Subject: Robot arm for grinding stone, for our hire fleet

Hello,

We rent machines to stonemasons' yards and want to add a robot arm that grinds and finishes stone, complete with its grinding head and whatever holds the stone. We expect to take 200 sets a year. Units move every few weeks, get knocked about, and are set up by our own fitters.

The stones are roughed-out blocks and figures up to 1.3 m tall, 500 mm across and 500 kg. Their flanks must be finished all round in one clamping. Our clamps fit 14 mm T-slots to DIN 650. The arm should carry 24 kg, grinding head included, on an ISO 9409-1-50-4-M6 flange, because some hirers bring their own tools. It should return to a point within 0.3 mm.

The head takes common discs of 180 mm or more, with a 22.23 mm bore and an M14 nut. We need at least 40 m/s at the rim and 30 N of cutting force, held all day. The dust has to be laid with water, so everything stands in spray and slurry: IP54 for the arm. Yards have water and compressed air on G3/8 couplings.

The arm bolts to M16 anchors on a 335 mm square, which we already set in concrete. No single lift may exceed 500 kg. Our control cabinet stays outside the wet area; its servo amplifiers give 200 V and 20 A each, 50 A for short peaks. If the power fails, the arm must stay where it is.

Our fitters must be able to change a motor or battery in a yard and set the arm's zero again without measuring gear.

This is a mid-priced machine. Cost matters, but a stopped machine at a hirer's yard costs us more.

Kind regards,
Fleet purchasing

## Design

**What the stone asks of the arm**

The disc must face a flank at any height up to 1.3 m. I set the spindle 53° off the flange axis, so that forearm and wrist stay clear of the stone. With the disc upright, the wrist centre then stands (160 + 116) × cos 53° + 142 = 308 mm back from the flank and 276 × sin 53° = 220 mm above or below the disc.

The shoulder is 155 mm forward and 478 mm up. A lower arm of 760 and a forearm of 850, offset by 170, reach 760 + √(850² + 170²) = 1,627 mm from it. The stone's axis stands 1,288 mm from the base's, on a platter 310 mm high. At the top of the near flank the wrist is 1,078 or 1,469 mm from the shoulder, depending on which side of the disc it stands.

**Four choices**

| Choice | Alternative | Why it loses |
|---|---|---|
| Turn the stone on a table | Fixed stone, arm reaches round | The far flank needs the wrist 1,288 + 250 + 308 = 1,846 mm out; near the top the arm reaches 1,502, and a stone set nearer still stands in its way |
| Bare shoulder drive | Balancer | On estimated masses, holding takes 1,170 N m of the reducer's 1,225; a balancer would widen that margin, but adds a wearing part |
| Disc belted 3 to 1 | Disc on the motor's shaft | 1.4 N m / 0.105 m = 13 N at the rim, and 148 m/s |
| Roll motor beside its axis | Motor on the axis | It closes the reducer's bore, and the wrist's leads must then wind up outside |

**Torque, axis by axis**

Estimated masses are 48 kg for the lower arm, 34 for the elbow, 14 for the forearm and 6 for the wrist. I take the 24 kg load 90 mm in front of the flange. Stretched out, J2 holds 9.81 × (48 × 0.38 + 34 × 0.78 + 14 × 1.36 + 6 × 1.68 + 24 × 1.86) = 1,163 N m, and about 1,170 with the forearm's offset.

| Axis | Needs, N m | Motor × ratio × efficiency | Reducer's rating |
|---|---|---|---|
| J1 turn | 800 (200 kg m² at 4 rad/s²) | 9 × 148.6 × 0.85 = 1,137 | 980 |
| J2 shoulder | 1,170 | 10 × 161 × 0.85 = 1,368 | 1,225 |
| J3 elbow | 410 | 9 × 131 × 0.85 = 1,002 | 600 |
| J4 roll | 63 | 1.27 × 75 × 0.7 × 0.95 (belt) = 63 | 137 |
| J5 bend | 63 | 1.27 × 80 × 0.7 × 0.95 (belt) = 68 | 63 |
| J6 flange | 24 (load 100 mm off axis) | 1.27 × 50 × 0.7 = 44 | 33 |
| Table | 205 (41 kg m² at 5 rad/s²) | 9 × 170 × 0.85 = 1,300 | 1,200 |

J1 to J3 and the table have cycloidal reducers, whose own bearings carry the next link. The table's is chosen for its 25 kN of thrust, not its torque. The wrist axes have strain-wave reducers, which are flat enough for the elbow's upper ring, the forearm and the wrist.

With the common large motor J2 would have 9 × 161 × 0.85 = 1,232 N m, only 5 % over its need, so its stator stack is 25 mm longer; the motor then holds the arm with 86 % of its rated torque. Behind the stack, the shield, rear bearing, brake, encoder and covers stay common to all four large motors.

J1's first stage is a 23-tooth pinion on a 93-tooth gear. At the reducer's peak a tooth carries about 900 N. A 40 × 62 bearing right beside the teeth takes this into the turret, so the motor's shaft hardly bends.

J4's bearing is rated 849 N m in tilt. It sees 320 N m at rest and an estimated 815 while J3 and J2 accelerate together at 10 and 3 rad/s², which become the controller's limits. That leaves only 4 %, so these limits are provisional until the masses are worked out from the model. In the forearm's neck, 110 across with 8 mm walls, 815 N m gives 13 MPa.

**A wrist full of leads**

Four leads for J5 and J6 pass through a 29 mm tube in J4's hollow reducer and twist there through ±200°. J6's motor lies in the wrist body and drives its reducer directly.

J1's harness lies three quarters round the base as slack, on the bottom cover. The J1 and J2 cables branch off on the turret; the rest runs in a 32 mm conduit through the lower arm and loops to the elbow, where all but the water hose goes on into a junction box. The spindle's cable and water hose run outside the forearm, in a conduit that slides 210 mm against a spring, and then in a retractile cord.

**A disc that runs wet**

The spindle motor gives 2 kW at 13,500 rpm. Through the belt the disc has 4 N m at 4,500 rpm: 4 / 0.105 = 38 N and 49 m/s. The motor's 220 W of loss warm 1 l/min of water by 3 K; the same water then wets the disc from a jet in the guard. One ground spigot centres flange and disc, and the thread only clamps them. The spigot stands 1.3 mm out of the flange; at 5 mm it would keep the nut off many common discs, which are thinner. On a disc 1.6 mm thick the nut has 1.6 + 7 − 4.8 = 3.8 mm of full thread. Tightening it with 30 N m pulls with about 10,700 N, which gives 10,700 / (0.6 × π × 11.5 × 3.8) = 130 MPa of shear in the thread; the hardened spindle yields at about 0.58 × 1,000 = 580 MPa or more.

**Materials at 200 a year**

Sand casting suits the large hollow links: patterns pay at this number, dies do not. It asks for at least 1.1° of draft and 3 mm of stock on machined faces.

| Pieces | Material | Process |
|---|---|---|
| Base, turret, lower arm | Ductile iron | Sand cast with cores, milled |
| Elbow, forearm, wrist, side covers | Aluminium A356 | Sand cast, milled |
| Table frame, platter | Cast iron | Sand cast, milled |
| Centre gear, pinion | 16MnCr5 | Turned, hobbed, case-hardened |
| Motor housings and covers, grinding head | Aluminium 6061-T6 | Milled or turned |
| Motor shields | Cast iron | Milled |
| Disc spindle | Stainless steel 420 | Turned, hardened, ground |
| Motor shafts, trunnion, tool flange | Steel C45 | Turned |
| Junction box and its lid | Steel DC01 | Laser cut, bent |

Iron in the lower arm is over twice as stiff as aluminium in the same outline. Beyond the elbow, weight counts more.

Reducers, stators, rotors, brakes, encoders, bearings, seals, belts, pulleys and cable fittings are bought.

**Building it, and mending it in a yard**

Motors are built on the bench. The turret goes on the base with its reducer, then come the J1 and J2 drives, lower arm, elbow, forearm with wrist, and head. The 4 mm dowels in the outputs of J4 to J6 are pressed into the mating piece on the bench, so that their press force stays out of these reducers' bearings.

Large motors come off with four M8 screws, their gears still on the shaft; the arm must be propped first for J2 and J3, whose brakes go with their motors. Each set must therefore include a prop, its strength and its hold in each pose still to be worked out for the loaded arm; the brakes of J4 to J6 go with their motors too, so there the tool comes off first. J4's motor comes off with its belt case, once the leads that pass through the case are unplugged. J5's is reached under the two side covers. J6's is unplugged through the trunnion and comes out forwards once the tool flange is off. Gauge pins, 6 mm on J1 to J3 and 4 mm on J4 to J6, set the zeros.

**Check against the brief**

| Target | Verdict |
|---|---|
| Flanks of a stone 1.3 m × 500 mm, one clamping | Met: 1,469 mm needed, 1,627 available |
| 500 kg stone | Met in thrust: 6.5 kN with the platter, on a 25 kN bearing; the tilt from an off-centre stone is to be tested |
| 24 kg on the ISO flange | Not shown: with the load's centre on the flange's axis and up to 90 mm in front, the estimated masses leave about 5 % to spare on J2 and none on J4 and J5. Unless the model's masses come out lower, J4's motor and J5's reducer must grow |
| Return within 0.3 mm | To be tested; J1's spur gears alone allow 0.2 / (93 × 36.75) × 1,782 = 0.10 mm at the wrist |
| Disc 180 mm, 40 m/s, 30 N | Speed and force: met from 180 mm (42 m/s, 44 N) to 210 mm (49 m/s, 38 N). Wetting: missed at 180 mm, where the guard's jet, 95 mm from the disc's axis, shoots past the rim; it must move inwards. Missed for common 230 mm discs: the guard is 218 mm across inside and must be enlarged |
| Disc bore and nut | Met: 22.23 mm and M14, for discs from 1.6 mm thick at the bore; thin discs need more tilt on flat flanks |
| T-slots, G3/8, anchors | Met: 14 mm slots with a 24 × 10 mm head, G3/8 ports for air and water, 18 mm holes on a 335 mm square; the table needs four more M16 anchors of its own, to which the buyer has yet to agree |
| IP54 | To be tested |
| Lifts under 500 kg | Met: arm 268 kg, table estimated at 330 to 390 |
| 20 A, 50 A peak | Met: 17 A and 41 A |
| Stays put without power | Met: J2's brake holds 20 × 161 = 3,220 N m; J4's, the closest, 120 against 63 |
| Motor or battery changed in a yard, zero without measuring gear | Zero: met by gauge pins. Battery: met, under a cover with four screws on the base. Motors: missed on J2 and J3 for want of a prop, to be tested on the others |
| Moved every few weeks, knocked about | Not shown: transport shocks, and the pose and lashing to withstand them, have to be worked out |
| Mid-priced | Not costed; quotes for 200 sets a year are needed before release |

These are the weak spots; the brake stop, the missing hard stops and the elbow conduit stay open:
- A 24 kg tool on top of the 8 kg head overloads J2, so the head must come off first.
- A brake stop at speed may put about 1,400 N m on J4's bearing, over its running rating. Its maker must confirm it for such stops, or it must be larger or the braking softer.
- The axes have no hard stops and rely on the controller, so a wrong zero could swing the arm into a fitter. J1 to J3 must get buffered stops that halt the loaded arm at full speed, J1's set to the part of its turn that the yard needs; their size and the jolt on J4's bearing have to be worked out.
- The disc's nut stands 7 mm proud of the disc and the guard 4 mm, so flat flanks are ground with the disc tilted by about 5°, on the side away from the guard. On a disc 1.6 mm thick the spindle's end stands 15 − 1.6 = 13.4 mm proud, which takes about 8°.
- The elbow conduit bends tightest, to a radius of about 73 mm, at J3's upper end. That is 5.4 times the power trunk's 13.5 mm, tight for a cable that keeps flexing: the loop must be widened, or a trunk chosen that is rated for it.
- The turret has thick corners, so the first castings need an ultrasonic test.

**An arm that can overswing or drop**

The model that follows has neither of the two cures yet: stops and prop. Both hold up its release, because each fault can injure a fitter.

design.py (build123d, millimetres) builds the pieces and their assembly, and ends with product, the parts list, where each made piece names the folder of its shop programs. Its other words: bodies: what moves as one, the first standing still; joins: how the copies of a body hold; joints: a tree, each at 0 in the pose drawn; couples: gears, screws, belts and cables; cables: drawn only; order: each copy with the way it comes from, and how far; show: about six seconds of the product at work; stands: false if it is held, hung or bolted down; mounted: what a wall, door or bench holds; part_of: the larger machine; yearly: how many are made in a year; spec: the ratings, loads, sizes and flows of such a product; drives: what moves each axis; tools: tool points with their payload; tolerances: datums, sizes and fits that matter, by piece. Part 1 of 6:

FILE: design.py
"""Six-axis stone finishing robot, 24 kg payload, with its grinding head and rotary table."""

import math
from dataclasses import dataclass
from functools import cache
from types import SimpleNamespace as Sizes

from build123d import *


# ---------------------------------------------------------------- axes
SHOULDER_X, SHOULDER_Z = 155, 478
ARM_LENGTH, ELBOW_RISE, FOREARM_LENGTH, WRIST_LENGTH = 760, 170, 850, 160
BASE_TURN, ARM_LEAN, FOREARM_SLOPE, WRIST_DROP, FLANGE_ROLL = 39, 18.5, 12.5, 26, 4
TABLE_X, TABLE_Y, TABLE_TURN = 1283, 110, 46

# ---------------------------------------------------------------- shop standards
STOCK, DRAFT, LEAST_DRAFT, LEAD = 3, 1.5, 1.1, 0.5  # machining stock on castings, their draft, lead-in chamfers
PLAY, WIDE_PLAY, GEAR_PLAY = 0.04, 0.12, 0.06  # pilots; large ones and those beside a dowel; those that centre the input gears of J2 and J3 in their reducers, within H7/h7
HUB_PLAY, TOOL_PLAY = 0.16, 0.06  # pilots that go in together with a dowel: on the outputs of J1 to J3; in the tool flange
TIGHT, EASY, BOND = 0.01, 0.01, 0.05  # a bearing is tight on its shaft and slides in its housing; bonded seats
SLIP, END_ROOM = 0.03, 0.3  # hubs that are slid on and bonded; beside a bearing that does not locate its shaft
GASKET, GASKET_FITTED = 1, 0.85  # flat rubber, free and squeezed
WEDGE_WASHERS = {4: (4.4, 7.6, 1.8), 8: (8.7, 13.5, 2.5)}  # lock the screws in the ends of shafts
LUGS = {4: (4.3, 8, 1.6, 18, 4.2, 7), 6: (6.4, 10, 1.7, 23, 5.5, 8)}  # earth lugs by screw: hole, width, thickness, length, tube and its length
TOOTHED_WASHERS = {5: (5.3, 10, 0.6), 6: (6.4, 11, 0.7)}  # DIN 6798 A, pressed flat; their teeth bite through to bare metal
PITCH = {2.5: 0.45, 3: 0.5, 4: 0.7, 5: 0.8, 6: 1, 8: 1.25, 10: 1.5, 12: 1.75, 13.16: 1.337, 14: 2, 15: 1, 16: 2, 16.66: 1.337, 20: 2.5, 24: 3, 25: 1.5, 32: 1.5}  # 13.16 is G1/4, 16.66 is G3/8
CLEARANCE = {2.5: 2.9, 3: 3.4, 4: 4.5, 5: 5.5, 6: 6.6, 8: 9, 10: 11, 12: 13.5, 16: 18, 20: 22}
HEAD = {2.5: (4.5, 2), 3: (5.5, 2.5), 4: (7, 3), 5: (8.5, 4), 6: (10, 5), 8: (13, 6), 10: (16, 8), 12: (18, 10), 16: (24, 14), 20: (30, 17), 24: (36, 19)}  # ISO 4762: head, key
COUNTERBORE = {3: 6, 4: 8, 5: 10, 6: 11, 8: 15, 10: 18, 12: 20, 16: 30, 20: 38}
DRILL_POINT, JIG_POINT = 140, 118
CONDUIT_D, TOOL_CONDUIT_D = 32, 26  # outside; the arm's conduit has a bore of 26
POWER_TRUNK, SIGNAL_TRUNK, MOTOR_CABLE, SPINDLE_CABLE, USER_CABLE, WRIST_CABLE, ENCODER_CABLE, BATTERY_LEAD, HOSE = 13.5, 10, 11, 8, 6, 6.5, 5, 4, 6
DRAIN_PLUG = (13.16, 10)  # DIN 906, R1/4: old grease leaves J1 and J2 here
BEARINGS = {"6000": (10, 26, 8), "6001": (12, 28, 8), "6003": (17, 35, 10), "6004": (20, 42, 12), "6205": (25, 52, 15), "6816": (80, 100, 10), "6908": (40, 62, 12)}
WAVE_SPRINGS = {"6001": (27.6, 23, 0.3, 1.4), "6003": (34.6, 29, 0.4, 1.7), "6205": (51.6, 43.5, 0.6, 2.4)}  # by bearing: outside, bore, sheet, height at its working load
SMALL_DOWEL, ZERO_PINS = (4, 12), (6, 4)  # gauge pins that set the zeros of J1 to J3 and of J4 to J6
KEYS = {2: (1.2, 1, 2), 3: (1.8, 1.4, 3), 4: (2.5, 1.8, 4), 6: (3.5, 2.8, 6), 8: (4, 3.3, 7)}  # DIN 6885 by width: depth in the shaft, in the hub, height


# ---------------------------------------------------------------- faces, holes and seats
def top(z, x=0, y=0):
    return Plane((x, y, z), (1, 0, 0), (0, 0, 1))


def under(z, x=0, y=0):
    return Plane((x, y, z), (1, 0, 0), (0, 0, -1))


def near(y, x=0, z=0):
    return Plane((x, y, z), (1, 0, 0), (0, -1, 0))


def far(y, x=0, z=0):
    return Plane((x, y, z), (1, 0, 0), (0, 1, 0))


def front(x, y=0, z=0):
    return Plane((x, y, z), (0, 1, 0), (1, 0, 0))


def rear(x, y=0, z=0):
    return Plane((x, y, z), (0, 1, 0), (-1, 0, 0))


def polar(r, angle):
    return r * math.cos(math.radians(angle)), r * math.sin(math.radians(angle))


def circle_of(d, count, start=0):
    return [polar(d / 2, start + 360 * k / count) for k in range(count)]


def corners_of(u, v):
    return [(u, v), (-u, v), (-u, -v), (u, -v)]


@dataclass
class Holes:
    """Like holes that go in from a face. A tapped hole's d is its thread; sunk is the depth of a counterbore."""
    face: Plane
    at: list
    d: float
    depth: float
    kind: str = "drilled"
    blind: bool = False
    sunk: float = 0
    sunk_d: float = 0
    over: float = 1  # how far above the face the counterbore starts
    point: float = DRILL_POINT

    @property
    def drill(self):
        return round(self.d - PITCH[self.d], 2) if self.kind == "tapped" else self.d

    @property
    def drill_depth(self):
        return self.depth + (3 * PITCH[self.d] if self.kind == "tapped" and self.blind else 0)

    def places(self, frame=Location(), lift=0):
        """Where the screws' heads bear."""
        return [frame * self.face.location * Pos(u, v, lift - self.sunk) for u, v in self.at]

    def threads(self):
        ends = [[tuple(self.face.from_local_coords((u, v, z))) for z in (0, -self.depth)] for u, v in self.at]
        return [{"male": False, "d": self.d, "pitch": PITCH[self.d], "from": a, "to": b} for a, b in ends]


def tapped(face, at, m, depth, blind=True):
    return Holes(face, at, m, depth, "tapped", blind)


def clear(face, at, m, depth, sunk=0, over=1):
    return Holes(face, at, CLEARANCE[m], depth, sunk=sunk, sunk_d=COUNTERBORE[m] if sunk else 0, over=over)


def reamed(face, at, d, depth, blind=False):
    return Holes(face, at, d, depth, "reamed", blind)


def gauge_hole(face, d, depth, at=(0, 0)):
    """A blind hole for the pin that sets a joint's zero; it is drilled and reamed in a jig."""
    return Holes(face, [at], d, depth, "reamed", True, point=JIG_POINT)


@dataclass
class Seat:
    """A round, flat-bottomed recess or bore with a lead-in."""
    face: Plane
    d: float
    depth: float
    lead: float = LEAD


# ---------------------------------------------------------------- servo motors: z = 0 is the mounting face, the shaft points down
MAIN = Sizes(  # 130 frame, 9 N m, 2.8 kW, for J1, J3 and the table
    width=130, notch=42.8, notch_r=8.5, corner=8, flange=12, pilot_d=110, pilot=4, bolt_circle=145,
    housing=92, shield=104, spigot=3, step=2, length=165, end_wall=8, spigot_d=115, cover_d=114,
    ties=[(58, 33), (-33, 58), (-58, -33), (33, -58)], tie_m=5, tie_sunk=6, tie_length=80,
    stator_d=115, gap_d=72, stack=(27, 82), slots=(38.5, 52), winding=5.5, winding_d=108, rotor_bore=32,
    front_bearing="6205", spring_z=5, floor=20, rear_bearing="6004", seal=(25, 40, 7),
    shaft_d=24, shaft=50, end_thread=(8, 19), key=(8, 32, -29), brake_key=(6, 14, 115), lead_r=54, lead_d=4,
    brake_d=100, brake=35, brake_circle=88, brake_m=5, brake_bore=19, counter_plate=(36, 3), collar_d=27, hub=(30, 18), disc=(74, 7),
    encoder_d=56, encoder=20, encoder_z=165, encoder_circle=46, encoder_m=3, encoder_bore=8, wheel_d=36)
LONGER = 25  # J2 holds the whole arm: its stack is longer by this, and all behind the stack moves back with it
LONG = Sizes(**vars(MAIN) | dict(  # 130 frame, 10 N m, for J2
    notch_r=10.5, housing=MAIN.housing + LONGER, shield=MAIN.shield + LONGER, length=MAIN.length + LONGER, encoder_z=MAIN.encoder_z + LONGER,
    stack=(MAIN.stack[0], MAIN.stack[1] + LONGER), brake_key=(*MAIN.brake_key[:2], MAIN.brake_key[2] + LONGER)))
SMALL = Sizes(  # 62 frame, 1.27 N m, 400 W, for J4, J5 and J6
    width=62, notch=0, corner=13, flange=0, pilot_d=36, pilot=2.5, bolt_circle=68,
    housing=68, shield=74, spigot=3, step=2, length=120, end_wall=3, spigot_d=56, cover_d=56,
    ties=circle_of(68, 4, 45), tie_m=3, tie_sunk=18, tie_length=40,
    stator_d=56, gap_d=35, stack=(18, 58), slots=(18.5, 25), winding=4, winding_d=51, rotor_bore=14,
    front_bearing="6001", spring_z=3.6, floor=13, rear_bearing="6000", seal=(12, 22, 5),
    shaft_d=10, shaft=17, end_thread=(4, 11), key=(3, 10, -11), brake_key=(2, 8, 82), lead_r=25.6, lead_d=3,
    brake_d=48, brake=26, brake_circle=41, brake_m=3, brake_bore=8, counter_plate=(21, 2), collar_d=14, hub=(14, 11), disc=(32, 4),
    encoder_d=34, encoder=11, encoder_z=102, encoder_circle=28, encoder_m=2.5, encoder_bore=6, wheel_d=20)
AIR_GAP, DISC_PLAY = 0.6, 0.1  # round the rotor; on each side of a released brake disc
CAP_D, CAP_HEIGHT, CAP_WALL, CAP_RIM_D, CAP_RIM = 90, 37, 3, 112, 4
PLUG_Z, PLUG_REACH, PLUG_DROP, PLUG_D, PLUG_FLANGE = 79, 72, 36, 32, (26, 55, 4)
SERVO_BOLTS = circle_of(MAIN.bolt_circle, 4, 45)
MAIN_MOUNT = clear(top(MAIN.flange), SERVO_BOLTS, 8, MAIN.flange)
SMALL_MOUNT = tapped(under(0), circle_of(SMALL.bolt_circle, 4, 45), 4, 10)
CAP_CIRCLE = circle_of(101, 4, 45)
CAP_TAPS = tapped(top(MAIN.length), CAP_CIRCLE, 4, MAIN.end_wall, blind=False)
CAP_HOLES = clear(top(CAP_RIM), CAP_CIRCLE, 4, CAP_RIM)
for s, plug_z in ((MAIN, PLUG_Z), (LONG, PLUG_Z + LONGER)):
    s.plug_taps = tapped(rear(-s.width / 2, z=plug_z), [(23, 0), (-23, 0)], 4, 7.5)
    s.plug_way = Holes(rear(-s.width / 2, z=plug_z + 6.5), [(-2.5, 0)], 10, 10)
ENCODER_WAY = Holes(top(MAIN.length), [(-36, 0)], 5, MAIN.end_wall)
SMALL_WAY_Z, WRIST_SOCKET, WRIST_PLUG, COUPLING = 107.5, (15, 4, 17, 2), (16, 28), (12, 4)  # socket: thread, its length, flats, flange; the plug and its screw
SMALL_SOCKETS = (-9.5, 9.5)  # power and brake; encoder
SMALL_WAY = tapped(rear(-SMALL.width / 2, z=SMALL_WAY_Z), [(u, 0) for u in SMALL_SOCKETS], WRIST_SOCKET[0], 10, blind=False)
# The rear bearing locates the shaft: the brake clamps it against the shield's shoulder. The front one slides in the housing against a wave spring
for s in (MAIN, LONG, SMALL):
    _, front_d, front_width = BEARINGS[s.front_bearing]
    _, rear_d, rear_width = BEARINGS[s.rear_bearing]
    s.front_z, s.spigot_z, s.brake_z = s.spring_z + WAVE_SPRINGS[s.front_bearing][3], s.housing - s.spigot, s.shield + s.step
    s.front_end, s.rear_z, s.disc_z = s.front_z + front_width, s.brake_z - rear_width, s.brake_z + s.counter_plate[1] + DISC_PLAY
    s.bores = [Seat(top(s.housing), s.stator_d + BOND, s.housing - s.stack[0]),
               Seat(top(s.stack[0]), s.stator_d - 4, s.stack[0] - s.floor, 0), Seat(top(s.floor), front_d + EASY, s.floor - s.spring_z),
               Seat(top(s.spring_z), s.seal[1] - 4, s.spring_z + s.pilot, 0)]
    s.seal_seat = Seat(under(-s.pilot), *s.seal[1:])
    s.tie_taps = tapped(top(s.housing), s.ties, s.tie_m, 3 * s.tie_m + 2)
    s.end_tap = tapped(under(-s.shaft), [(0, 0)], *s.end_thread)
    s.shield_seats = [Seat(top(s.brake_z), rear_d + EASY, rear_width), Seat(top(s.rear_z), rear_d - 7, s.rear_z - s.spigot_z, 0)]
    s.shield_holes = [clear(top(s.shield), s.ties, s.tie_m, s.shield - s.housing),
                      tapped(top(s.brake_z), circle_of(s.brake_circle, 3), s.brake_m, s.brake_z - s.spigot_z, blind=False),
                      Holes(top(s.brake_z), [(-s.lead_r, 0)], s.lead_d, s.brake_z - s.spigot_z)]
    s.cover_room = Seat(under(s.shield), s.cover_d, s.length - s.end_wall - s.shield)
    s.cover_holes = clear(top(s.length), s.ties, s.tie_m, s.length - s.shield, s.tie_sunk)
    s.brake_holes = clear(top(s.brake_z + s.brake), circle_of(s.brake_circle, 3), s.brake_m, s.brake)
    s.encoder_holes = clear(top(s.encoder_z + s.encoder), circle_of(s.encoder_circle, 2, 90), s.encoder_m, s.encoder)
    s.encoder_taps = tapped(top(s.encoder_z), s.encoder_holes.at, s.encoder_m, 8, blind=s is SMALL)
COVER_SHAFT_HOLE = Holes(top(MAIN.length), [(0, 0)], 12, MAIN.end_wall)
# Shafts as (diameter, where it ends), from the output end
MAIN.steps = [(24, -6), (25 + TIGHT, MAIN.front_end), (31, 24), (38, MAIN.stack[0]), (32 - BOND, MAIN.stack[1]), (26, MAIN.rear_z), (20 + TIGHT, MAIN.brake_z - END_ROOM), (19 - SLIP, 126), (8 - SLIP, 179)]
LONG.steps = [(d, z + LONGER if z > MAIN.stack[0] else z) for d, z in MAIN.steps]
SMALL.steps = [(10, -3), (12 + TIGHT, SMALL.front_end), (16.5, SMALL.stack[0]), (14 - BOND, SMALL.stack[1]), (13, SMALL.rear_z), (10 + TIGHT, SMALL.brake_z - END_ROOM), (8 - SLIP, 89), (6 - SLIP, 110)]

# ---------------------------------------------------------------- reducers: z = 0 is the seat of the flange, the output looks up, on J1 down
J2_GEAR = Sizes(ratio=161, flange_d=222, flange=18, circle=203, count=12, m=10, body_d=182, depth=41, collar=33, out_d=160, out=39, out_circle=128, out_count=12, out_m=10, motor=86)
J3_GEAR = Sizes(ratio=131, flange_d=183, flange=16, circle=167, count=12, m=8, body_d=148, depth=33, collar=30, out_d=130, out=39, out_circle=104, out_count=10, out_m=8, motor=78)
J4_GEAR = Sizes(ratio=50, flange_d=175, flange=14, circle=158, count=12, m=6, body_d=140, depth=40, collar=26, out_d=118, out=30, out_circle=88, out_count=12, out_m=6, bore=46, shaft_d=55, in_d=64, in_end=48, in_circle=55)
J5_GEAR = Sizes(ratio=80, flange_d=104, flange=8, circle=95, count=8, m=4, body_d=84, depth=7, out_d=70, out=18, out_circle=46, out_count=12, out_m=4, in_d=10, in_end=25)
J6_GEAR = Sizes(ratio=50, flange_d=102, flange=16, circle=92, count=8, m=4, body_d=82, depth=24, out_d=76, out=20, out_circle=66, out_count=6, out_m=4)
J1_GEAR = Sizes(ratio=36.75, flange_d=250, flange=22, circle=228, m=10, body_d=200, pilot=8, out_d=176, out=64, out_circle=140, out_count=9, out_m=12, bore=84, in_d=112, in_top=14, in_pilot=83, in_circle=97)
TABLE_GEAR = Sizes(ratio=170, flange_d=400, flange=20, circle=370, count=8, m=12, body_d=330, depth=33, collar=45, out_d=280, out=61, out_circle=230, out_count=8, out_m=12, box=72, motor=130, drop=102)
for g in (J2_GEAR, J3_GEAR, J4_GEAR, J5_GEAR, J6_GEAR, TABLE_GEAR):
    g.ring, g.out_ring = circle_of(g.circle, g.count, 180 / g.count), circle_of(g.out_circle, g.out_count, 180 / g.out_count)
    g.holes = clear(top(g.flange), g.ring, g.m, g.flange, 5 if g is J6_GEAR else 0)
    g.taps = tapped(top(g.out), g.out_ring, g.out_m, 2 * g.out_m + 1)
    g.dowel = [(g.out_circle / 2, 0)]
J5_GEAR.holes = clear(under(-J5_GEAR.flange), J5_GEAR.ring, J5_GEAR.m, J5_GEAR.flange)
J1_GEAR.ring = circle_of(J1_GEAR.circle, 13, 0)[:6] + circle_of(J1_GEAR.circle, 13, 0)[8:]  # none under the pinion
J1_GEAR.out_ring = circle_of(J1_GEAR.out_circle, J1_GEAR.out_count, 180 / J1_GEAR.out_count)
J1_GEAR.dowel = [(J1_GEAR.out_circle / 2, 0)]
J5_GEAR.dowel = [(30.5, 0)]  # outside its close ring of screws
J1_GEAR.holes = clear(under(-J1_GEAR.flange), J1_GEAR.ring, J1_GEAR.m, J1_GEAR.flange)
J1_GEAR.taps = tapped(under(-J1_GEAR.out), J1_GEAR.out_ring, J1_GEAR.out_m, 24)
J1_GEAR.in_taps = tapped(top(J1_GEAR.in_top), circle_of(J1_GEAR.in_circle, 6), 5, 9, blind=False)
J4_GEAR.in_taps = tapped(under(-J4_GEAR.in_end), circle_of(J4_GEAR.in_circle, 6), 4, 9)
J1_GEAR.way_d, J1_GEAR.way_circle, J1_GEAR.way_angle = 10, 152, 80  # grease passes through the gearing and out between two of the carrier's screws
J6_GEAR.plate_taps = tapped(under(-J6_GEAR.depth), circle_of(73, 4), 3, 8)
TABLE_GEAR.motor_taps = tapped(far(TABLE_GEAR.motor, z=-TABLE_GEAR.drop), SERVO_BOLTS, 8, 18)
INPUT_D, DOWEL_DEPTH, J6_KEY_WAY = 40, 12, 10  # the screw of the J6 wave generator is driven through the output
HUB_SET = tapped(front(INPUT_D / 2, z=MAIN.key[2]), [(0, 0)], 5, 5, blind=False)  # over the key of the table motor
SCREW_PLUG = (10, 8, 14, 3)  # DIN 908, M10 x 1, closes the way to it: thread, length, collar
ANCHOR_M, ANCHOR_ROD, ANCHOR_WASHER = 16, 47, (17, 30, 3)  # the rods go on 160 into the concrete, bonded

# ---------------------------------------------------------------- base: x to its front
FOOT, FOOT_CORNER, FOOT_HEIGHT, ANCHOR_SQUARE = 410, 35, 22, 335
CONE_FOOT_R, CONE_TOP_R, CONE_TOP, BASE_WALL, BASE_MOUTH = 196, 161, 206, 12, (310, 28)
BOX_BACK, BOX_WIDTH, BOX_HEIGHT, BOX_WALL, BOX_WINDOW = -316, 292, 154, 10, (232, 24, 126)
FOOT_BLEND = 4
# The bottom cover lies in a recess under a ledge; each outline is a circle and the box: radius, back, half width
BOTTOM_RECESS, BOTTOM_OPENING, BOTTOM_SEAT, BOTTOM_LEDGE, BOTTOM_COVER = (190, -308, 139), (174, -286, 122), 7, 21, 3
BOTTOM_SCREWS = [polar(182, a) for a in range(-120, 121, 30)] + [(x, y) for x in (-165, -255) for y in (-130.5, 130.5)] + [(-297, y) for y in (-95, 0, 95)]
BOTTOM_TAPS = tapped(under(BOTTOM_SEAT), BOTTOM_SCREWS, 4, 10)
BOTTOM_HOLES = clear(top(BOTTOM_COVER), BOTTOM_SCREWS, 4, BOTTOM_COVER)
J1_SEAT, DECK, DECK_PAD_D, DECK_CORE_D = 182, (100, 114), 196, 44
CARRIER_Z = J1_SEAT - J1_GEAR.out
DECK_UNDER, DECK_TOP = 96, CARRIER_Z + 3
SLEEVE_D, SLEEVE_BORE, SLEEVE_TOP, SLEEVE_FLANGE = 60, 54, 224.5, (82, 5)
EDGE_BUSH = (48, 64, 3, 16)  # keeps the cables off the deck's edge: bore, flange, its thickness, length
SLEEVE_CIRCLE = circle_of(71, 3)
BATTERY_X, BATTERY_PAD, BATTERY_COVER, BATTERY_WALL = -268, 158, (80, 156, 28), 3
BATTERY_BOARD, BOARD, SPACER = (60, 124), 1.6, 4
CELLS, CELL_SCREWS = [(-13, -11), (13, -11)], 16.95  # holders for CR123A cells
BATTERY_SCREWS, BATTERY_POSTS = corners_of(33, 71), corners_of(25, 57)
PLATE, PLATE_SIZE, PLATE_Z = 5, (280, 140), 76
PLATE_SCREWS = [(y, z) for y in (-128, 0, 128) for z in (-61, 61)]
EARTH_AT, EARTH_BOSS = (BATTERY_X, 112), (26, 162)  # the earth lug lies on a bare boss of the casting: diameter and top
EARTH_TAP = tapped(top(EARTH_BOSS[1]), [EARTH_AT], 6, 11)
SOCKET_Y, SOCKET_CUT, SOCKET_SCREWS, SOCKET_FLANGE, SOCKET_HEIGHT, HOOD_HEIGHT = (-88, -30), (35, 84), [(16, 51.5), (-16, -51.5)], 4, 24, 38  # size 16B heavy-duty connectors
USER_PORT, AIR_PORT, WATER_PORT = (50, -12), (92, -12), (92, 20)
# The harness of J1, by cable: diameter, place on the connector plate, level of its slack loop under the deck, place in the sleeve
HARNESS = {"signal": (SIGNAL_TRUNK, (SOCKET_Y[0], 18), 12.5, (13.5, -3)), "power": (POWER_TRUNK, (SOCKET_Y[0], -6), 27, (-3, -12)),
           "J2": (MOTOR_CABLE, (SOCKET_Y[1], 20), 41, (7, 11.5)), "J1": (MOTOR_CABLE, (SOCKET_Y[1], -8), 52.5, (-6, 9)),
           "user": (USER_CABLE, USER_PORT, 61.5, (-8.5, -0.5)), "water": (HOSE, WATER_PORT, 68, (-16.5, 4.5)), "air": (HOSE, AIR_PORT, 74.5, (-16.5, -4))}
LOOP_R, GRIP_SIZE, GRIP_POSTS, GRIP_STANDOFF = 115, (208, 56, 12), [(-59, 14), (71, 14)], (8, 30, 8)  # the clamp behind the plate; its posts' flats, length and stud
BASE_SEATS = [Seat(top(CONE_TOP), *BASE_MOUTH, 0), Seat(top(DECK_TOP), J1_GEAR.out_d + HUB_PLAY, DECK_TOP - CARRIER_Z), Seat(top(CARRIER_Z), SLEEVE_D, 4), Seat(top(CARRIER_Z - 4), SLEEVE_BORE, CARRIER_Z - 4 - DECK_UNDER, 0)]
ANCHORS = Holes(top(FOOT_HEIGHT + 1), corners_of(ANCHOR_SQUARE / 2, ANCHOR_SQUARE / 2), 18, FOOT_HEIGHT + 1, sunk=2, sunk_d=34)
FOOT_DOWELS = reamed(under(0), [(130, 180), (-130, 180)], 12, FOOT_HEIGHT)
CARRIER_HOLES = clear(under(DECK_UNDER), J1_GEAR.out_ring, J1_GEAR.out_m, CARRIER_Z - DECK_UNDER)
CARRIER_DOWEL = reamed(top(CARRIER_Z), J1_GEAR.dowel, 10, CARRIER_Z - DECK_UNDER)
SLEEVE_TAPS = tapped(top(CARRIER_Z), SLEEVE_CIRCLE, 4, 10)
SLEEVE_HOLES = clear(top(CARRIER_Z + SLEEVE_FLANGE[1]), SLEEVE_CIRCLE, 4, SLEEVE_FLANGE[1])
PAD_WALL = BATTERY_PAD - BOX_HEIGHT + BOX_WALL
BATTERY_TAPS = [tapped(top(BATTERY_PAD, BATTERY_X), BATTERY_SCREWS, 4, 8), tapped(top(BATTERY_PAD, BATTERY_X), BATTERY_POSTS, 3, 8)]
BATTERY_WAY = Holes(top(BATTERY_PAD, BATTERY_X), [(0, 68)], 9, PAD_WALL)
BATTERY_COVER_HOLES = clear(top(BATTERY_COVER[2]), BATTERY_SCREWS, 4, BATTERY_COVER[2], 4)
PLATE_TAPS = tapped(rear(BOX_BACK, z=PLATE_Z), PLATE_SCREWS, 5, 11)
PLATE_HOLES = clear(top(PLATE), PLATE_TAPS.at, 5, PLATE)
SOCKET_TAPS = tapped(top(PLATE), [(y + u, v) for y in SOCKET_Y for u, v in SOCKET_SCREWS], 4, PLATE, blind=False)
PORT_TAPS = [tapped(top(PLATE), [USER_PORT], 25, PLATE, blind=False), tapped(top(PLATE), [AIR_PORT, WATER_PORT], 16.66, PLATE, blind=False)]
GRIP_TAPS = tapped(top(PLATE), GRIP_POSTS, 5, PLATE, blind=False)
DRAIN_Z, DRAIN_RIB, DRAIN_MOUTH = sum(DECK) / 2, (24, 20), 181  # the drain of J1 is drilled along a rib in the deck: its width and height
DRAIN_FACE = Plane(Rot(0, 0, J1_GEAR.way_angle) * front(DRAIN_MOUTH, z=DRAIN_Z).location)
J1_DRAIN = [Holes(top(CARRIER_Z), [polar(J1_GEAR.way_circle / 2, J1_GEAR.way_angle)], J1_GEAR.way_d, CARRIER_Z - DRAIN_Z + 2, blind=True),
            Holes(DRAIN_FACE, [(0, 0)], 8, DRAIN_MOUTH - J1_GEAR.way_circle / 2, blind=True, point=JIG_POINT), tapped(DRAIN_FACE, [(0, 0)], DRAIN_PLUG[0], 15)]
J1_ZERO_AT = (-140, 124)  # at zero, a gauge pin drops through the turret into the box
BASE_ZERO = gauge_hole(top(BOX_HEIGHT), ZERO_PINS[0], 6, J1_ZERO_AT)

# ---------------------------------------------------------------- turret
DISC_R, DISC_UNDER, DISC_ROOF, DISC_TOP, DISC_WALL = 205, 200, 216, 234, 11
FACET, FACET_ANGLE = 176, -32  # the lower arm swings past this flat
MODULE, PINION_TEETH, CENTRE_TEETH, BACKLASH, GEAR_WIDTH = 2, 23, 93, 0.1, 14
J1_MOTOR_X, J1_MOTOR_Z = -MODULE * (PINION_TEETH + CENTRE_TEETH) / 2, 325
PEDESTAL, PEDESTAL_WALL, PEDESTAL_LID, PINION_ROOM, PINION_BOSS = 140, 12, 20, 56, 72
HOOD_BACK, HOOD_MOUTH, HOOD_SIDE, HOOD_TOP, HOOD_WALL = -182, -54, -182, 291, 10
RING_R, CHAMBER_TOP = 128, 215
BARREL_R, WALL_NEAR, WALL_FAR, LEG_BACK, LEG_FRONT, TURRET_WALL = 155, -40, 60, 46, 178, 12
J2_SEAT, J2_BOSS, J2_TUBE_R, J2_PLATE = -26, (116, -2), 104, 35
TURRET_RIBS = (30, 150, 270)
LUG_X, LUG_WIDTH, LUG_TOP, LUG_HALF, LUG_NOTCH = 226, 52, 656, 12, (231, 9, 5)  # the notch: x, half width, depth
LEDGE, LEDGE_HEIGHT = (220, 254, 366, 376), 6  # on the leg, under the shoulder
DECK_SEAL = (60, 80, 8)
SEAL_BLOCK, HARNESS_SEAL = (-46, 48, 44, 246), (68, 18, 2)  # block over the sleeve: from, to, half width, top; the seal that grips the harness: bore, height, squeeze
J1_SEATS = [Seat(under(J1_SEAT), J1_GEAR.body_d + WIDE_PLAY, J1_GEAR.pilot + 1), Seat(under(CHAMBER_TOP), DECK_SEAL[1], 11), Seat(under(CHAMBER_TOP + 11), HARNESS_SEAL[0], SEAL_BLOCK[3] - CHAMBER_TOP - 11, 0)]
J1_TAPS = tapped(under(J1_SEAT), J1_GEAR.ring, J1_GEAR.m, 22)
J1_MOTOR_SEAT = Seat(top(J1_MOTOR_Z, J1_MOTOR_X), MAIN.pilot_d + WIDE_PLAY, PEDESTAL_LID + 2)
J1_MOTOR_TAPS = tapped(top(J1_MOTOR_Z, J1_MOTOR_X), SERVO_BOLTS, 8, 15)
J2_SEATS = [Seat(near(WALL_NEAR, SHOULDER_X, SHOULDER_Z), J2_GEAR.flange_d + 2, J2_SEAT - WALL_NEAR, 0), Seat(near(J2_SEAT, SHOULDER_X, SHOULDER_Z), J2_GEAR.body_d + GEAR_PLAY, J2_GEAR.depth + 2)]
J2_TAPS = tapped(near(J2_SEAT, SHOULDER_X, SHOULDER_Z), J2_GEAR.ring, J2_GEAR.m, 20)
J2_MOTOR_SEAT = Seat(far(WALL_FAR, SHOULDER_X, SHOULDER_Z), MAIN.pilot_d + GEAR_PLAY, WALL_FAR - J2_PLATE)
J2_MOTOR_TAPS = tapped(J2_MOTOR_SEAT.face, SERVO_BOLTS, 8, 15)
J2_DRAIN = tapped(J2_MOTOR_SEAT.face, [(0, 76)], DRAIN_PLUG[0], WALL_FAR - J2_PLATE, blind=False)  # low, and across the gearing from the nipple in the arm's hub
J1_VENT = tapped(far(PEDESTAL / 2, J1_MOTOR_X, 285), [(0, 0)], 6, PEDESTAL_WALL, blind=False)  # lets the air out at the first filling
J1_GREASE = tapped(top(DISC_TOP - 2), [(0, 80)], 6, DISC_TOP - 2 - CHAMBER_TOP, blind=False)
LUG_EYE = Holes(near(-LUG_HALF, LUG_X, LUG_TOP - 22), [(0, 0)], 16, 2 * LUG_HALF)
HARNESS_PAD = (190, 318, 34)  # x, z and diameter of the boss under the shoulder
HARNESS_TAPS = tapped(near(WALL_NEAR - 5, *HARNESS_PAD[:2]), [(0, 0)], 10, 21, blind=False)
JUNCTION_X, JUNCTION_SIZE, JUNCTION_Z = -118, (84, 88, 38), 258  # sealed plug block in the hood
CUFF_Y, CUFF_D, CUFF_END, CUFF_NUT = -146, 40, -12, 16  # its fitting, which holds the conduit
JUNCTION_HOLES = clear(near(HOOD_SIDE, JUNCTION_X, JUNCTION_Z), [(-30, 0), (30, 0)], 5, HOOD_WALL)
HOOD_ROOT, BUFFER_AT = -40, (-112, 245)
HOOD_ROOM_BACK = HOOD_BACK + HOOD_WALL + 2
BUFFER_TAP = tapped(Plane(Pos(HOOD_BACK, HOOD_ROOT) * Rot(0, 0, LEAST_DRAFT) * rear(0, *BUFFER_AT).location), [(0, 0)], 8, HOOD_WALL, blind=False)
DRESS_TAPS = tapped(top(DISC_TOP), [polar(166, a) for a in (40, 90, 140)], 8, DISC_TOP - DISC_ROOF, blind=False)  # hold the casting on the mill, later the user's brackets
BUFFER = (40, 16)
J2_ZERO_AT = (100, 73)  # in the lower arm
TURRET_ZEROS = [reamed(top(DISC_TOP), [J1_ZERO_AT], ZERO_PINS[0], DISC_TOP - DISC_ROOF), gauge_hole(near(WALL_NEAR, SHOULDER_X, SHOULDER_Z), ZERO_PINS[0], 10, (-J2_ZERO_AT[1], J2_ZERO_AT[0]))]
PINION_END, PINION_TOP, PINION_SHANK, PINION_FACE, PINION_WEB, KEYWAY_END = -130, -12, 39, 23, -75, -44.5  # from the motor's face
# A bearing beside the teeth takes the tooth force; its outer ring floats in the turret, in a seat that is bored with the motor's pilot
PINION_BEARING, PINION_SHOULDER, PEDESTAL_FLOOR = "6908", PINION_END + PINION_FACE, DISC_TOP - 4
PINION_STEPS = [(BEARINGS[PINION_BEARING][0] + TIGHT, PINION_SHOULDER + BEARINGS[PINION_BEARING][2] + 1), (PINION_SHANK, PINION_TOP)]
PINION_SEAT = Seat(top(PEDESTAL_FLOOR, J1_MOTOR_X), BEARINGS[PINION_BEARING][1] + EASY, BEARINGS[PINION_BEARING][2] + 2)
CENTRE_HOLES = clear(top(GEAR_WIDTH), J1_GEAR.in_taps.at, 5, GEAR_WIDTH, 5.5)

# ---------------------------------------------------------------- lower arm: x from J2 to J3
ARM_INNER, ARM_CREASE, ARM_OUTER, ARM_WALL = -92, -154, -182, 8
ARM_STATIONS = (120, 220, 360, 520, 670)
ARM_LEVELS = [  # y, radius at J2, half depth at each station, radius at J3
    (ARM_INNER, 135, (119, 101, 87, 79, 82), 92),
    (ARM_CREASE, 119, (102, 87, 76, 73, 77), 87),
    (ARM_OUTER, 90, (72, 62, 59, 57, 59), 66)]
J2_RIM, J3_RIM, ARM_RAMPS, ARM_WINDOWS = -132, -140, (55, 150, 645, 712), (158, 636)
ARM_MOUTHS = [(100, 144, 65), (650, 690, 54)]  # where the outer wall ends square: from, to, half depth
J2_OUT, J3_SEAT = J2_SEAT - J2_GEAR.out, -56
J3_OUT = J3_SEAT - J3_GEAR.out
J2_HUB, J2_FLOOR, J3_FLOOR, J2_DISH_D, J3_DISH_D = J2_OUT + 3, -85, -112, 160, 132
ARM_SEATS = [Seat(far(J2_HUB), J2_GEAR.out_d + HUB_PLAY, J2_HUB - J2_OUT), Seat(far(ARM_INNER, ARM_LENGTH), J3_GEAR.out_d + HUB_PLAY, ARM_INNER - J3_OUT)]
J2_HUB_HOLES = clear(near(J2_FLOOR), J2_GEAR.out_ring, J2_GEAR.out_m, J2_OUT - J2_FLOOR)
J3_HUB_HOLES = clear(near(J3_FLOOR, ARM_LENGTH), J3_GEAR.out_ring, J3_GEAR.out_m, J3_OUT - J3_FLOOR)
HUB_DOWELS = [reamed(near(J2_FLOOR), J2_GEAR.dowel, 8, J2_OUT - J2_FLOOR), reamed(near(J3_FLOOR, ARM_LENGTH), J3_GEAR.dowel, 8, J3_OUT - J3_FLOOR)]
HUB_GREASE = [tapped(near(J2_FLOOR), [(0, 0)], 6, J2_OUT - J2_FLOOR, blind=False), tapped(near(J3_FLOOR, ARM_LENGTH), [(0, 0)], 6, J3_OUT - J3_FLOOR, blind=False)]
HUB_CAP_D, HUB_CAP, HUB_CAP_WALL = 130, 14, 3  # covers the screws and the nipple of the J3 hub
HUB_CAP_TAPS = tapped(near(J3_FLOOR, ARM_LENGTH), circle_of(J3_GEAR.out_circle, 2, 36), 4, 8)
HUB_CAP_HOLES = clear(top(HUB_CAP), HUB_CAP_TAPS.at, 4, HUB_CAP_WALL)
ARM_TAPS = tapped(far(ARM_INNER), [(x, v) for x in (145, 648) for v in (-34, 34)], 8, ARM_WALL, blind=False)  # hold the casting on the router
SADDLE_X, SADDLE_SCREWS, SADDLE_BAND, SADDLE_NUT = (215, 365, 515), (-42, 42), (20, 1.5), (10, 4)  # saddles hold the conduit against the outer wall; past the last it is free to follow J3
SADDLE_HOLES = clear(near(ARM_OUTER), [(x, v) for x in SADDLE_X for v in SADDLE_SCREWS], 5, ARM_WALL)

# ---------------------------------------------------------------- elbow housing: x along the forearm, from J3
ELBOW_R, ELBOW_NEAR, ELBOW_FAR, ELBOW_WALL = 103, -72, J3_SEAT + J3_GEAR.motor, 10
RING_D, RING_BACK, RING_FRONT, J4_SEAT, WEB_TOP = 184, 116, 197, 161, 110
RING_WALL, PULLEY_WAY = 4, 74  # the wall closes the ring behind the J4 reducer
DOG_ANGLE, DOG_REACH, DOG_WIDTH, DOG_SIDE = -62, 124, 34, -46  # dog for a J3 stop; J3 must get a buffered one, which is still to be worked out
PAD_X, PAD_SIZE, PAD_Z = 140, (46, 84), 266
CASE_SPAN, CASE_HALF, CASE_DEPTH, CASE_WALL = (-76, 126), 54, 22, 4  # J4 belt case
J3_SEATS = [Seat(near(ELBOW_NEAR), J3_GEAR.flange_d + 2, J3_SEAT - ELBOW_NEAR, 0), Seat(near(J3_SEAT), J3_GEAR.body_d + GEAR_PLAY, J3_GEAR.depth + 2)]
J3_TAPS = tapped(near(J3_SEAT), J3_GEAR.ring, J3_GEAR.m, 18)
J3_MOTOR_SEAT = Seat(far(ELBOW_FAR), MAIN.pilot_d + GEAR_PLAY, ELBOW_FAR)
J3_MOTOR_TAPS = tapped(far(ELBOW_FAR), SERVO_BOLTS, 8, 16)
J3_VENT = [Holes(rear(-ELBOW_R, -10), [(0, 0)], 5, 40), tapped(rear(-ELBOW_R, -10), [(0, 0)], 6, 10)]  # old grease leaves here
J4_SEATS = [Seat(front(RING_FRONT, z=ELBOW_RISE), J4_GEAR.flange_d + 1, RING_FRONT - J4_SEAT), Seat(front(J4_SEAT, z=ELBOW_RISE), J4_GEAR.body_d + PLAY, J4_SEAT - RING_BACK - RING_WALL),
            Seat(front(RING_BACK + RING_WALL, z=ELBOW_RISE), PULLEY_WAY, RING_WALL, 0)]
J4_TAPS = tapped(front(J4_SEAT, z=ELBOW_RISE), J4_GEAR.ring, J4_GEAR.m, 13)
CASE_SCREWS = [(-64, 46), (-64, -46), (114, 44), (114, -44)]
CASE_TAPS = tapped(rear(RING_BACK, z=ELBOW_RISE), CASE_SCREWS, 6, 14)
CASE_WASHER = (6.4, 12, 1.6)
PAD_SCREWS = corners_of(13, 31)
PAD_TAPS = tapped(top(PAD_Z, PAD_X), PAD_SCREWS, 6, 12)
ELBOW_BOSS = (128, 62, 30)  # x, z and diameter of the lifting boss
ELBOW_BOSS_TAP = tapped(near(ELBOW_NEAR - 3, *ELBOW_BOSS[:2]), [(0, 0)], 10, ELBOW_WALL + 3, blind=False)
J3_ZERO_AT, J4_ZERO_X = polar(114, DOG_ANGLE), 192.5  # gauge pins go through the dog into the lower arm, and through the ring into the roll flange
ELBOW_ZEROS = [reamed(near(DOG_SIDE), [J3_ZERO_AT], ZERO_PINS[0], -DOG_SIDE + 1), reamed(far(RING_D / 2, J4_ZERO_X, ELBOW_RISE), [(0, 0)], ZERO_PINS[1], (RING_D - J4_GEAR.flange_d) / 2)]
ARM_ZEROS = [reamed(far(J2_HUB), [(J2_ZERO_AT[0], -J2_ZERO_AT[1])], ZERO_PINS[0], J2_HUB - ARM_INNER + ARM_WALL), reamed(far(ARM_INNER, ARM_LENGTH), [J3_ZERO_AT[::-1]], ZERO_PINS[0], ARM_WALL)]

# ---------------------------------------------------------------- toothed belts
PULLEY_RIM, PULLEY_ROOM = 1.2, 3  # a pulley is so much wider than its belt
BELT_FORM = {3: (0.38, 1.2, 1.2), 5: (0.57, 1.8, 2.1)}  # by pitch: pitch line over the tips, back, groove depth
J4_BELT = Sizes(form="HTD", pitch=5, width=9, driver=32, driven=48, centres=79, length=360)
J5_BELT = Sizes(form="HTD", pitch=5, width=9, driver=20, driven=20, centres=225, length=550)
HEAD_BELT = Sizes(form="GT3", pitch=3, width=15, driver=24, driven=72, centres=74.4, length=300)
for b in (J4_BELT, J5_BELT, HEAD_BELT):
    b.face = b.width + PULLEY_ROOM
CASE_SLOT, SET_SCREW = 4, (3, 3)
CASE_SEAT = Seat(under(0, J4_BELT.centres), SMALL.pilot_d + PLAY, CASE_WALL, 0)
CASE_WINDOW, CASE_COVER = Seat(under(0), 66, CASE_WALL, 0), (76, 108, 2)  # the belt is led on to the reducer's pulley and tried here
CASE_COVER_TAPS = tapped(under(0), [(0, -48.5), (0, 48.5)], 4, 10)
CASE_COVER_HOLES = clear(top(CASE_COVER[2]), CASE_COVER_TAPS.at, 4, CASE_COVER[2])
CASE_LEAD_HOLE = Holes(top(CASE_COVER[2]), [(0, 0)], 25, CASE_COVER[2])
# The cables of J5 and J6 are gripped here and twist in the roll tube: diameter, y and height over its axis
TUBE_LEADS = {"J5 power": (WRIST_CABLE, -4.5, 4), "J5 signal": (ENCODER_CABLE, -4.5, -4), "J6 power": (WRIST_CABLE, 4.5, -4), "J6 signal": (ENCODER_CABLE, 4.5, 4)}
CASE_MOTOR_HOLES = clear(top(CASE_WALL, J4_BELT.centres), SMALL_MOUNT.at, 4, CASE_WALL)
CASE_ACCESS = tapped(front(CASE_SPAN[1], z=13), [(0, 0)], 8, 12, blind=False)  # for the key of the pulley's set screw
J4_PULLEY_BORE, J4_PULLEY_COLLAR = 38, (70, 3)  # the collar centres the pulley on the reducer's input: diameter and length
J4_PULLEY_HOLES = clear(top(J4_BELT.face), J4_GEAR.in_taps.at, 4, J4_BELT.face, 5)

# ---------------------------------------------------------------- junction box and its bracket
BRACKET, BRACKET_SPAN, BRACKET_SIDE, BRACKET_FAR, BRACKET_DROP, BRACKET_FLANGE_END, BRACKET_LIP = 4, (-28, 200), -56, 52, 112, 91, 22  # the lip stiffens it past the cable opening
SHEET, BOX_SPAN, BOX_HALF, BOX_TALL, BOX_LIP = 2, (62, 228), 60, 77, 22
LID_SPAN = (BOX_SPAN[0] - 6, BOX_SPAN[1] + 8)  # the lid overhangs both end walls

BOX_FLOOR = PAD_Z + BRACKET
BOX_INLET = (91, 8, 36, 76)  # x, y, length and width of the cable opening in the floor
# The cables in it: diameter, x and y
INLET_WAYS = {"air": (HOSE, 90, -21), "user": (USER_CABLE, 98, -6), "signal": (SIGNAL_TRUNK, 82, -1), "power": (POWER_TRUNK, 85, 16),
              **{f"{axis} {job}": (d, x, y) for axis, x in (("J4", 80), ("J5", 90), ("J6", 100)) for job, d, y in (("power", WRIST_CABLE, 30), ("signal", ENCODER_CABLE, 39))}}
LID_EDGE, LID_PAD, LID_PAD_FITTED, PAD_BEYOND = 14, 3, 2.1, 3  # foam in the lid: free, squeezed, and past the box's ends
LID_SPACER = (4.3, 8, 2)  # stops the lid when its roof pad is squeezed by a third
LID_SCREWS = [(x, y) for x in (BOX_SPAN[0] + LID_EDGE, BOX_SPAN[1] - LID_EDGE) for y in (-42, 42)]
BOX_EARTH, AIR_OUTLET = (80, -44), (-28, 55, 14)  # x and y of the earth stud; y, height and thread of the air outlet
BOX_GLAND, BOX_GROMMET = (-22, 38), (-30, 24, MOTOR_CABLE)  # y and height of the tool conduit; y, height and size of the J3 lead's hole
STRIP_Y, STRIP_Z, STRIP_SIZE, STRIP_SCREWS = 21, BOX_FLOOR + 52, (66, 28, 40), [(-22, 0), (22, 0)]  # plug strip on the rear wall
# The conduit from the lower arm comes in along the axis of J3, so that J3 bends it in a wide loop
ELBOW_GLAND_AT, ELBOW_GLAND = (64, 190), (40, 12, 46, 34)  # x and z; thread, its length, flats, length
GLAND_WAYS = {"power": (-2, -5.5), "signal": (-3.5, 7), "air": (5, 8.5), "water": (9.5, 3), "user": (9, -4)}  # in its sealing insert, all within the conduit's bore
TOOL_GLAND, WATER_BRANCH = (32, 11, 40, 46), (34, 60, 35, 30)  # as above; the branch for the water hose: its place, slope, turn and length
TOOL_WAYS = {"cord": (SPINDLE_CABLE, 3.5), "water": (HOSE, -4.5)}  # diameter and place in the tool conduit
BRAKE_BOARD, BRAKE_BOARD_X, BRAKE_POSTS, BRAKE_STANDOFF = (84, 96), 160, corners_of(37, 43), 12

# ---------------------------------------------------------------- forearm: x along J4, from above J3
ROLL_BACK, ROLL_D, ROLL_FRONT, ROLL_PILOT, TUBE_D, TUBE_BORE, TUBE_END = J4_SEAT + J4_GEAR.out, 144, 205, 98, 34, 29, 102
ROLL_RIM_D = 172  # closes the ring over the reducer's screws
NECK_R, NECK_FLANGE, FORE_WALL, FLARE = 55, 219, 8, (385, 480)
FORE_BACK, FORE_HALF, FORE_SIDE, FORE_CORNER = 436, 63, 70, 42
FORK_ROOT, FORK_GAP = 684, 54
COVER_HEIGHT, COVER_WALL, COVER_RIM, COVER_EDGE = 21, 3.5, 10.5, 10
J5_SEAT, J5_MOTOR_X = -62, FOREARM_LENGTH - J5_BELT.centres
FORE_ROOM, SERVICE_WINDOW, MOTOR_WINDOW, FAR_WINDOW = (462, FORK_ROOT - 12), (520, 84, 84), (J5_MOTOR_X, 76, 68), (570, 184, 92)
NECK_RING = circle_of(128, 8, 22.5)
NECK_HOLES = clear(front(NECK_FLANGE), NECK_RING, 6, NECK_FLANGE - ROLL_FRONT)
NECK_SEAT = Seat(rear(ROLL_FRONT), ROLL_PILOT + 8, 4)
NECK_DOWEL = reamed(rear(ROLL_FRONT), [(64, 0)], 6, NECK_FLANGE - ROLL_FRONT)
ROLL_THICK = ROLL_FRONT - ROLL_BACK
ROLL_HOLES = clear(top(ROLL_THICK + 3), J4_GEAR.out_ring, J4_GEAR.out_m, ROLL_THICK + 3, 9)
ROLL_TAPS = tapped(top(ROLL_THICK), NECK_RING, 6, ROLL_THICK + 3, blind=False)
ROLL_DOWEL = reamed(top(ROLL_THICK), NECK_DOWEL.at, 6, DOWEL_DEPTH, blind=True)
ROLL_PIN = reamed(top(ROLL_THICK + 3), J4_GEAR.dowel, SMALL_DOWEL[0], ROLL_THICK + 3)
ROLL_ZERO = gauge_hole(front(ROLL_RIM_D / 2, z=J4_ZERO_X - ROLL_BACK), ZERO_PINS[1], 6)
COVER_EDGE_SCREW = FORE_HALF - 5.5
COVER_SCREWS = [(x, z) for x in (490, 610, 730) for z in (COVER_EDGE_SCREW, -COVER_EDGE_SCREW)] + [(FORE_BACK + 5.5, 0)] + [(FOREARM_LENGTH + u, v) for u, v in (polar(COVER_EDGE_SCREW, a) for a in (90, 0, -90))]
COVER_SEAT, COVER_NOTCH, COVER_OUTWARD = 8, 8, [90, -90] * 3 + [180, 90, 0, -90]  # the screws' heads lie in notches
COVER_BOSS, COVER_BOSS_FILLET = 16, 3  # cast inside, behind each notch
COVER_HOLES = clear(top(COVER_SEAT), COVER_SCREWS, 4, COVER_SEAT)
COVER_TAPS = [tapped(side, COVER_SCREWS, 4, 10) for side in (near(-FORE_SIDE), far(FORE_SIDE))]
J5_SEATS = [Seat(near(-FORE_SIDE, FOREARM_LENGTH), J5_GEAR.flange_d + 0.5, FORE_SIDE + J5_SEAT, 0), Seat(near(J5_SEAT, FOREARM_LENGTH), J5_GEAR.body_d + PLAY, -J5_SEAT - FORK_GAP)]
J5_TAPS = tapped(near(J5_SEAT, FOREARM_LENGTH), J5_GEAR.ring, J5_GEAR.m, -J5_SEAT - FORK_GAP, blind=False)
TRUNNION_BEARING_Y, TRUNNION_SEAL = 60, (80, 95, 5)  # the lip seal lies flush with the bearing's shoulder and faces the fork, against the slurry
TRUNNION_SHOULDER = TRUNNION_BEARING_Y - END_ROOM
TRUNNION_SEATS = [Seat(far(FORE_SIDE, FOREARM_LENGTH), BEARINGS["6816"][1], FORE_SIDE - TRUNNION_SHOULDER), Seat(far(TRUNNION_SHOULDER, FOREARM_LENGTH), TRUNNION_SEAL[1], TRUNNION_SHOULDER - FORK_GAP)]  # H7: the ring floats
MOTOR_PLATE, MOTOR_PLATE_SIZE, MOTOR_PLATE_SCREWS, MOTOR_PLATE_SLOT = 3, (84, 94), corners_of(22, 41), 5
MOTOR_PLATE_TAPS = tapped(near(-FORE_SIDE, J5_MOTOR_X), MOTOR_PLATE_SCREWS, 4, 10, blind=False)
MOTOR_PLATE_HOLES = clear(top(MOTOR_PLATE), SMALL_MOUNT.at, 4, MOTOR_PLATE)
TOOL_CLAMP_X, TOOL_CLAMP_BOSS = 560, (14, 14)  # conduit guide on the far cover
CLAMP_SIZE, CLAMP_SCREWS = (22, 58, 39), (-23, 23)
RETURN_SPRING, END_FITTING = (32, 285), (36, 49)  # diameters and lengths: the spring between the guide and the conduit's end gives J4 a stroke of 210
TOOL_CLAMP_TAPS = tapped(top(COVER_HEIGHT, TOOL_CLAMP_X), [(0, v) for v in CLAMP_SCREWS], 5, 9)
J5_ZERO_ANGLE = 60  # at zero, a gauge with two pins goes into the far cheek and the wrist
FORE_ZERO = gauge_hole(Plane(Pos(FOREARM_LENGTH, 0, 0) * Rot(0, -J5_ZERO_ANGLE, 0) * front(FORE_HALF, 62).location), ZERO_PINS[1], 8)

# ---------------------------------------------------------------- wrist: x along J6, from J5
WRIST_R, WRIST_SIDE, NOSE_R, J6_SEAT, WRIST_ROOM, WRIST_ROOM_R, WRIST_BACK = 56, 52, 51, 130, 70, 21, -30
J5_OUT = J5_SEAT + J5_GEAR.out
J6_PLATE, J6_MOTOR_X = 8, J6_SEAT - J6_GEAR.depth - 8
J5_OUT_SEAT = Seat(near(-WRIST_SIDE), J5_GEAR.out_d + PLAY, WRIST_SIDE + J5_OUT)
J5_OUT_HOLES = clear(far(-WRIST_ROOM / 2), J5_GEAR.out_ring, J5_GEAR.out_m, -J5_OUT - WRIST_ROOM / 2, 4, over=8)
TRUNNION_PILOT, TRUNNION_BORE, TRUNNION_LIP, TRUNNION_RING = 58, 48, (85, 2), circle_of(68, 6, 30)
TRUNNION_SEAT = Seat(far(WRIST_SIDE), TRUNNION_PILOT, WRIST_SIDE - WRIST_ROOM / 2 + 10)
TRUNNION_TAPS = tapped(far(WRIST_SIDE), TRUNNION_RING, 4, 11)
TRUNNION_LENGTH = TRUNNION_BEARING_Y + BEARINGS["6816"][2] + TRUNNION_LIP[1] - WRIST_SIDE
TRUNNION_HOLES = clear(top(TRUNNION_LENGTH), TRUNNION_RING, 4, TRUNNION_LENGTH, 4)
J6_BORE = Seat(front(J6_SEAT), J6_GEAR.body_d + PLAY, J6_SEAT - J6_MOTOR_X + 6)
J6_TAPS = tapped(front(J6_SEAT), J6_GEAR.ring, J6_GEAR.m, 11)
J5_PIN = reamed(near(J5_OUT), J5_GEAR.dowel, SMALL_DOWEL[0], -J5_OUT - WRIST_ROOM / 2 + 8)
WRIST_ZEROS = [gauge_hole(Plane(Rot(0, -J5_ZERO_ANGLE, 0) * front(WRIST_R, 44).location), ZERO_PINS[1], 8), gauge_hole(top(NOSE_R, J6_SEAT - 8), ZERO_PINS[1], 6)]  # J5, J6
WRIST_TAP = tapped(Plane(Rot(30, 0, 0) * top(NOSE_R, 75).location), [(0, 0)], 5, 13, blind=False)  # for the user's clip, closed by a screw
NOSE_TAP = tapped(under(-NOSE_R, J6_SEAT - 18), [(0, 0)], 5, 11, blind=False)  # likewise
J6_PLATE_HOLES = [clear(top(J6_PLATE), SMALL_MOUNT.at, 4, J6_PLATE, 4.5), clear(under(0), J6_GEAR.plate_taps.at, 3, J6_PLATE)]
FLANGE_D, FLANGE_THICK, REGISTER = 100, WRIST_LENGTH - J6_SEAT - J6_GEAR.out, (31.5, 6)  # ISO 9409-1-50-4-M6
ISO_RING = circle_of(50, 4, 45)
FLANGE_HOLES = clear(top(0), J6_GEAR.out_ring, J6_GEAR.out_m, FLANGE_THICK, 4.5)
FLANGE_TAPS = tapped(top(0), ISO_RING, 6, FLANGE_THICK, blind=False)
FLANGE_PIN = reamed(top(0), [(25, 0)], 6, FLANGE_THICK)
J6_PIN = reamed(top(0), J6_GEAR.dowel, SMALL_DOWEL[0], FLANGE_THICK)
FLANGE_ZERO = gauge_hole(far(FLANGE_D / 2, z=-6), ZERO_PINS[1], 6)

# ---------------------------------------------------------------- grinding head: z along the spindle, y towards its motor
ADAPTER_D, ADAPTER_PLATE, ADAPTER_RING, ADAPTER_PILOT, ADAPTER_NECK, HEAD_REACH, HEAD_ANGLE = 108, 16, 17, 64, 54, 116, 53
ADAPTER_CIRCLE = circle_of(86, 6, 30)
ADAPTER_HOLES = clear(top(ADAPTER_PLATE - 3), ISO_RING, 6, ADAPTER_PLATE - 3, 6.5)
ADAPTER_TAPS = tapped(top(ADAPTER_PLATE), ADAPTER_CIRCLE, 6, ADAPTER_PLATE, blind=False)
ADAPTER_PIN = reamed(top(ADAPTER_PLATE - 3), FLANGE_PIN.at, 6, ADAPTER_PLATE - 3)
ADAPTER_NECK_HOLES = clear(top(ADAPTER_PLATE + ADAPTER_RING), ADAPTER_CIRCLE, 6, ADAPTER_RING, 7)
SLANT = Plane(Pos(0, 0, HEAD_REACH) * Rot(0, HEAD_ANGLE, 0))
SLANT_SCREWS = [(x, y) for x in (-4, 22) for y in (-11, 11)]
SLANT_TAPS = tapped(SLANT, SLANT_SCREWS, 5, 11)
CLIP_TAP = tapped(Plane(Rot(0, 0, 60) * front(ADAPTER_D / 2, z=ADAPTER_PLATE + ADAPTER_RING / 2).location), [(0, 0)], 5, 10)  # for the spindle cord's clip
CLIP_BAND, CLIP_EYES = (12, 1.8), {"cord": (12.5, 6.3), "water": (22.5, 5.3)}  # each eye: aside and height
NECK_TAP = tapped(rear(-ADAPTER_NECK / 2, z=76), [(0, 0)], 5, 10)  # for the user's clip, closed by a screw
HEAD_R, LOBE_R, HEAD_LID, HEAD_FRONT, HEAD_ROOM, HEAD_WALL = 56, 34, 8, 56, 38, 11
HEAD_SCREWS, HEAD_PINS = [(36, 54), (-36, 54), *[polar(HEAD_R - HEAD_WALL / 2, a) for a in (225, 270, 315)]], circle_of(2 * HEAD_R - HEAD_WALL, 2)
HEAD_MOTOR_D, HEAD_MOTOR, HEAD_MOTOR_SHAFT, HEAD_MOTOR_PILOT, HEAD_MOTOR_RING, HEAD_PULLEY_Z = 65, 72, (10, 36), 22, circle_of(36, 4), 18
# Water cools the motor's jacket and goes on to wet the disc. Jacket: bore, outside, from, to; its ports and the cord's gland: angle, z, diameter, length
JACKET, MOTOR_PORTS = (57, 61, -42, -7), {"cord": (-15, -20, 14, 8), "water": (-15, -36, 11, 12), "outlet": (45, -12, 11, 12)}
HEAD_MOTOR_TAPS = tapped(top(0), HEAD_MOTOR_RING, 4, 9)
MOTOR_SLIDE = (-2, 1)  # the motor slides in the lid: in to take the belt, out to tension it
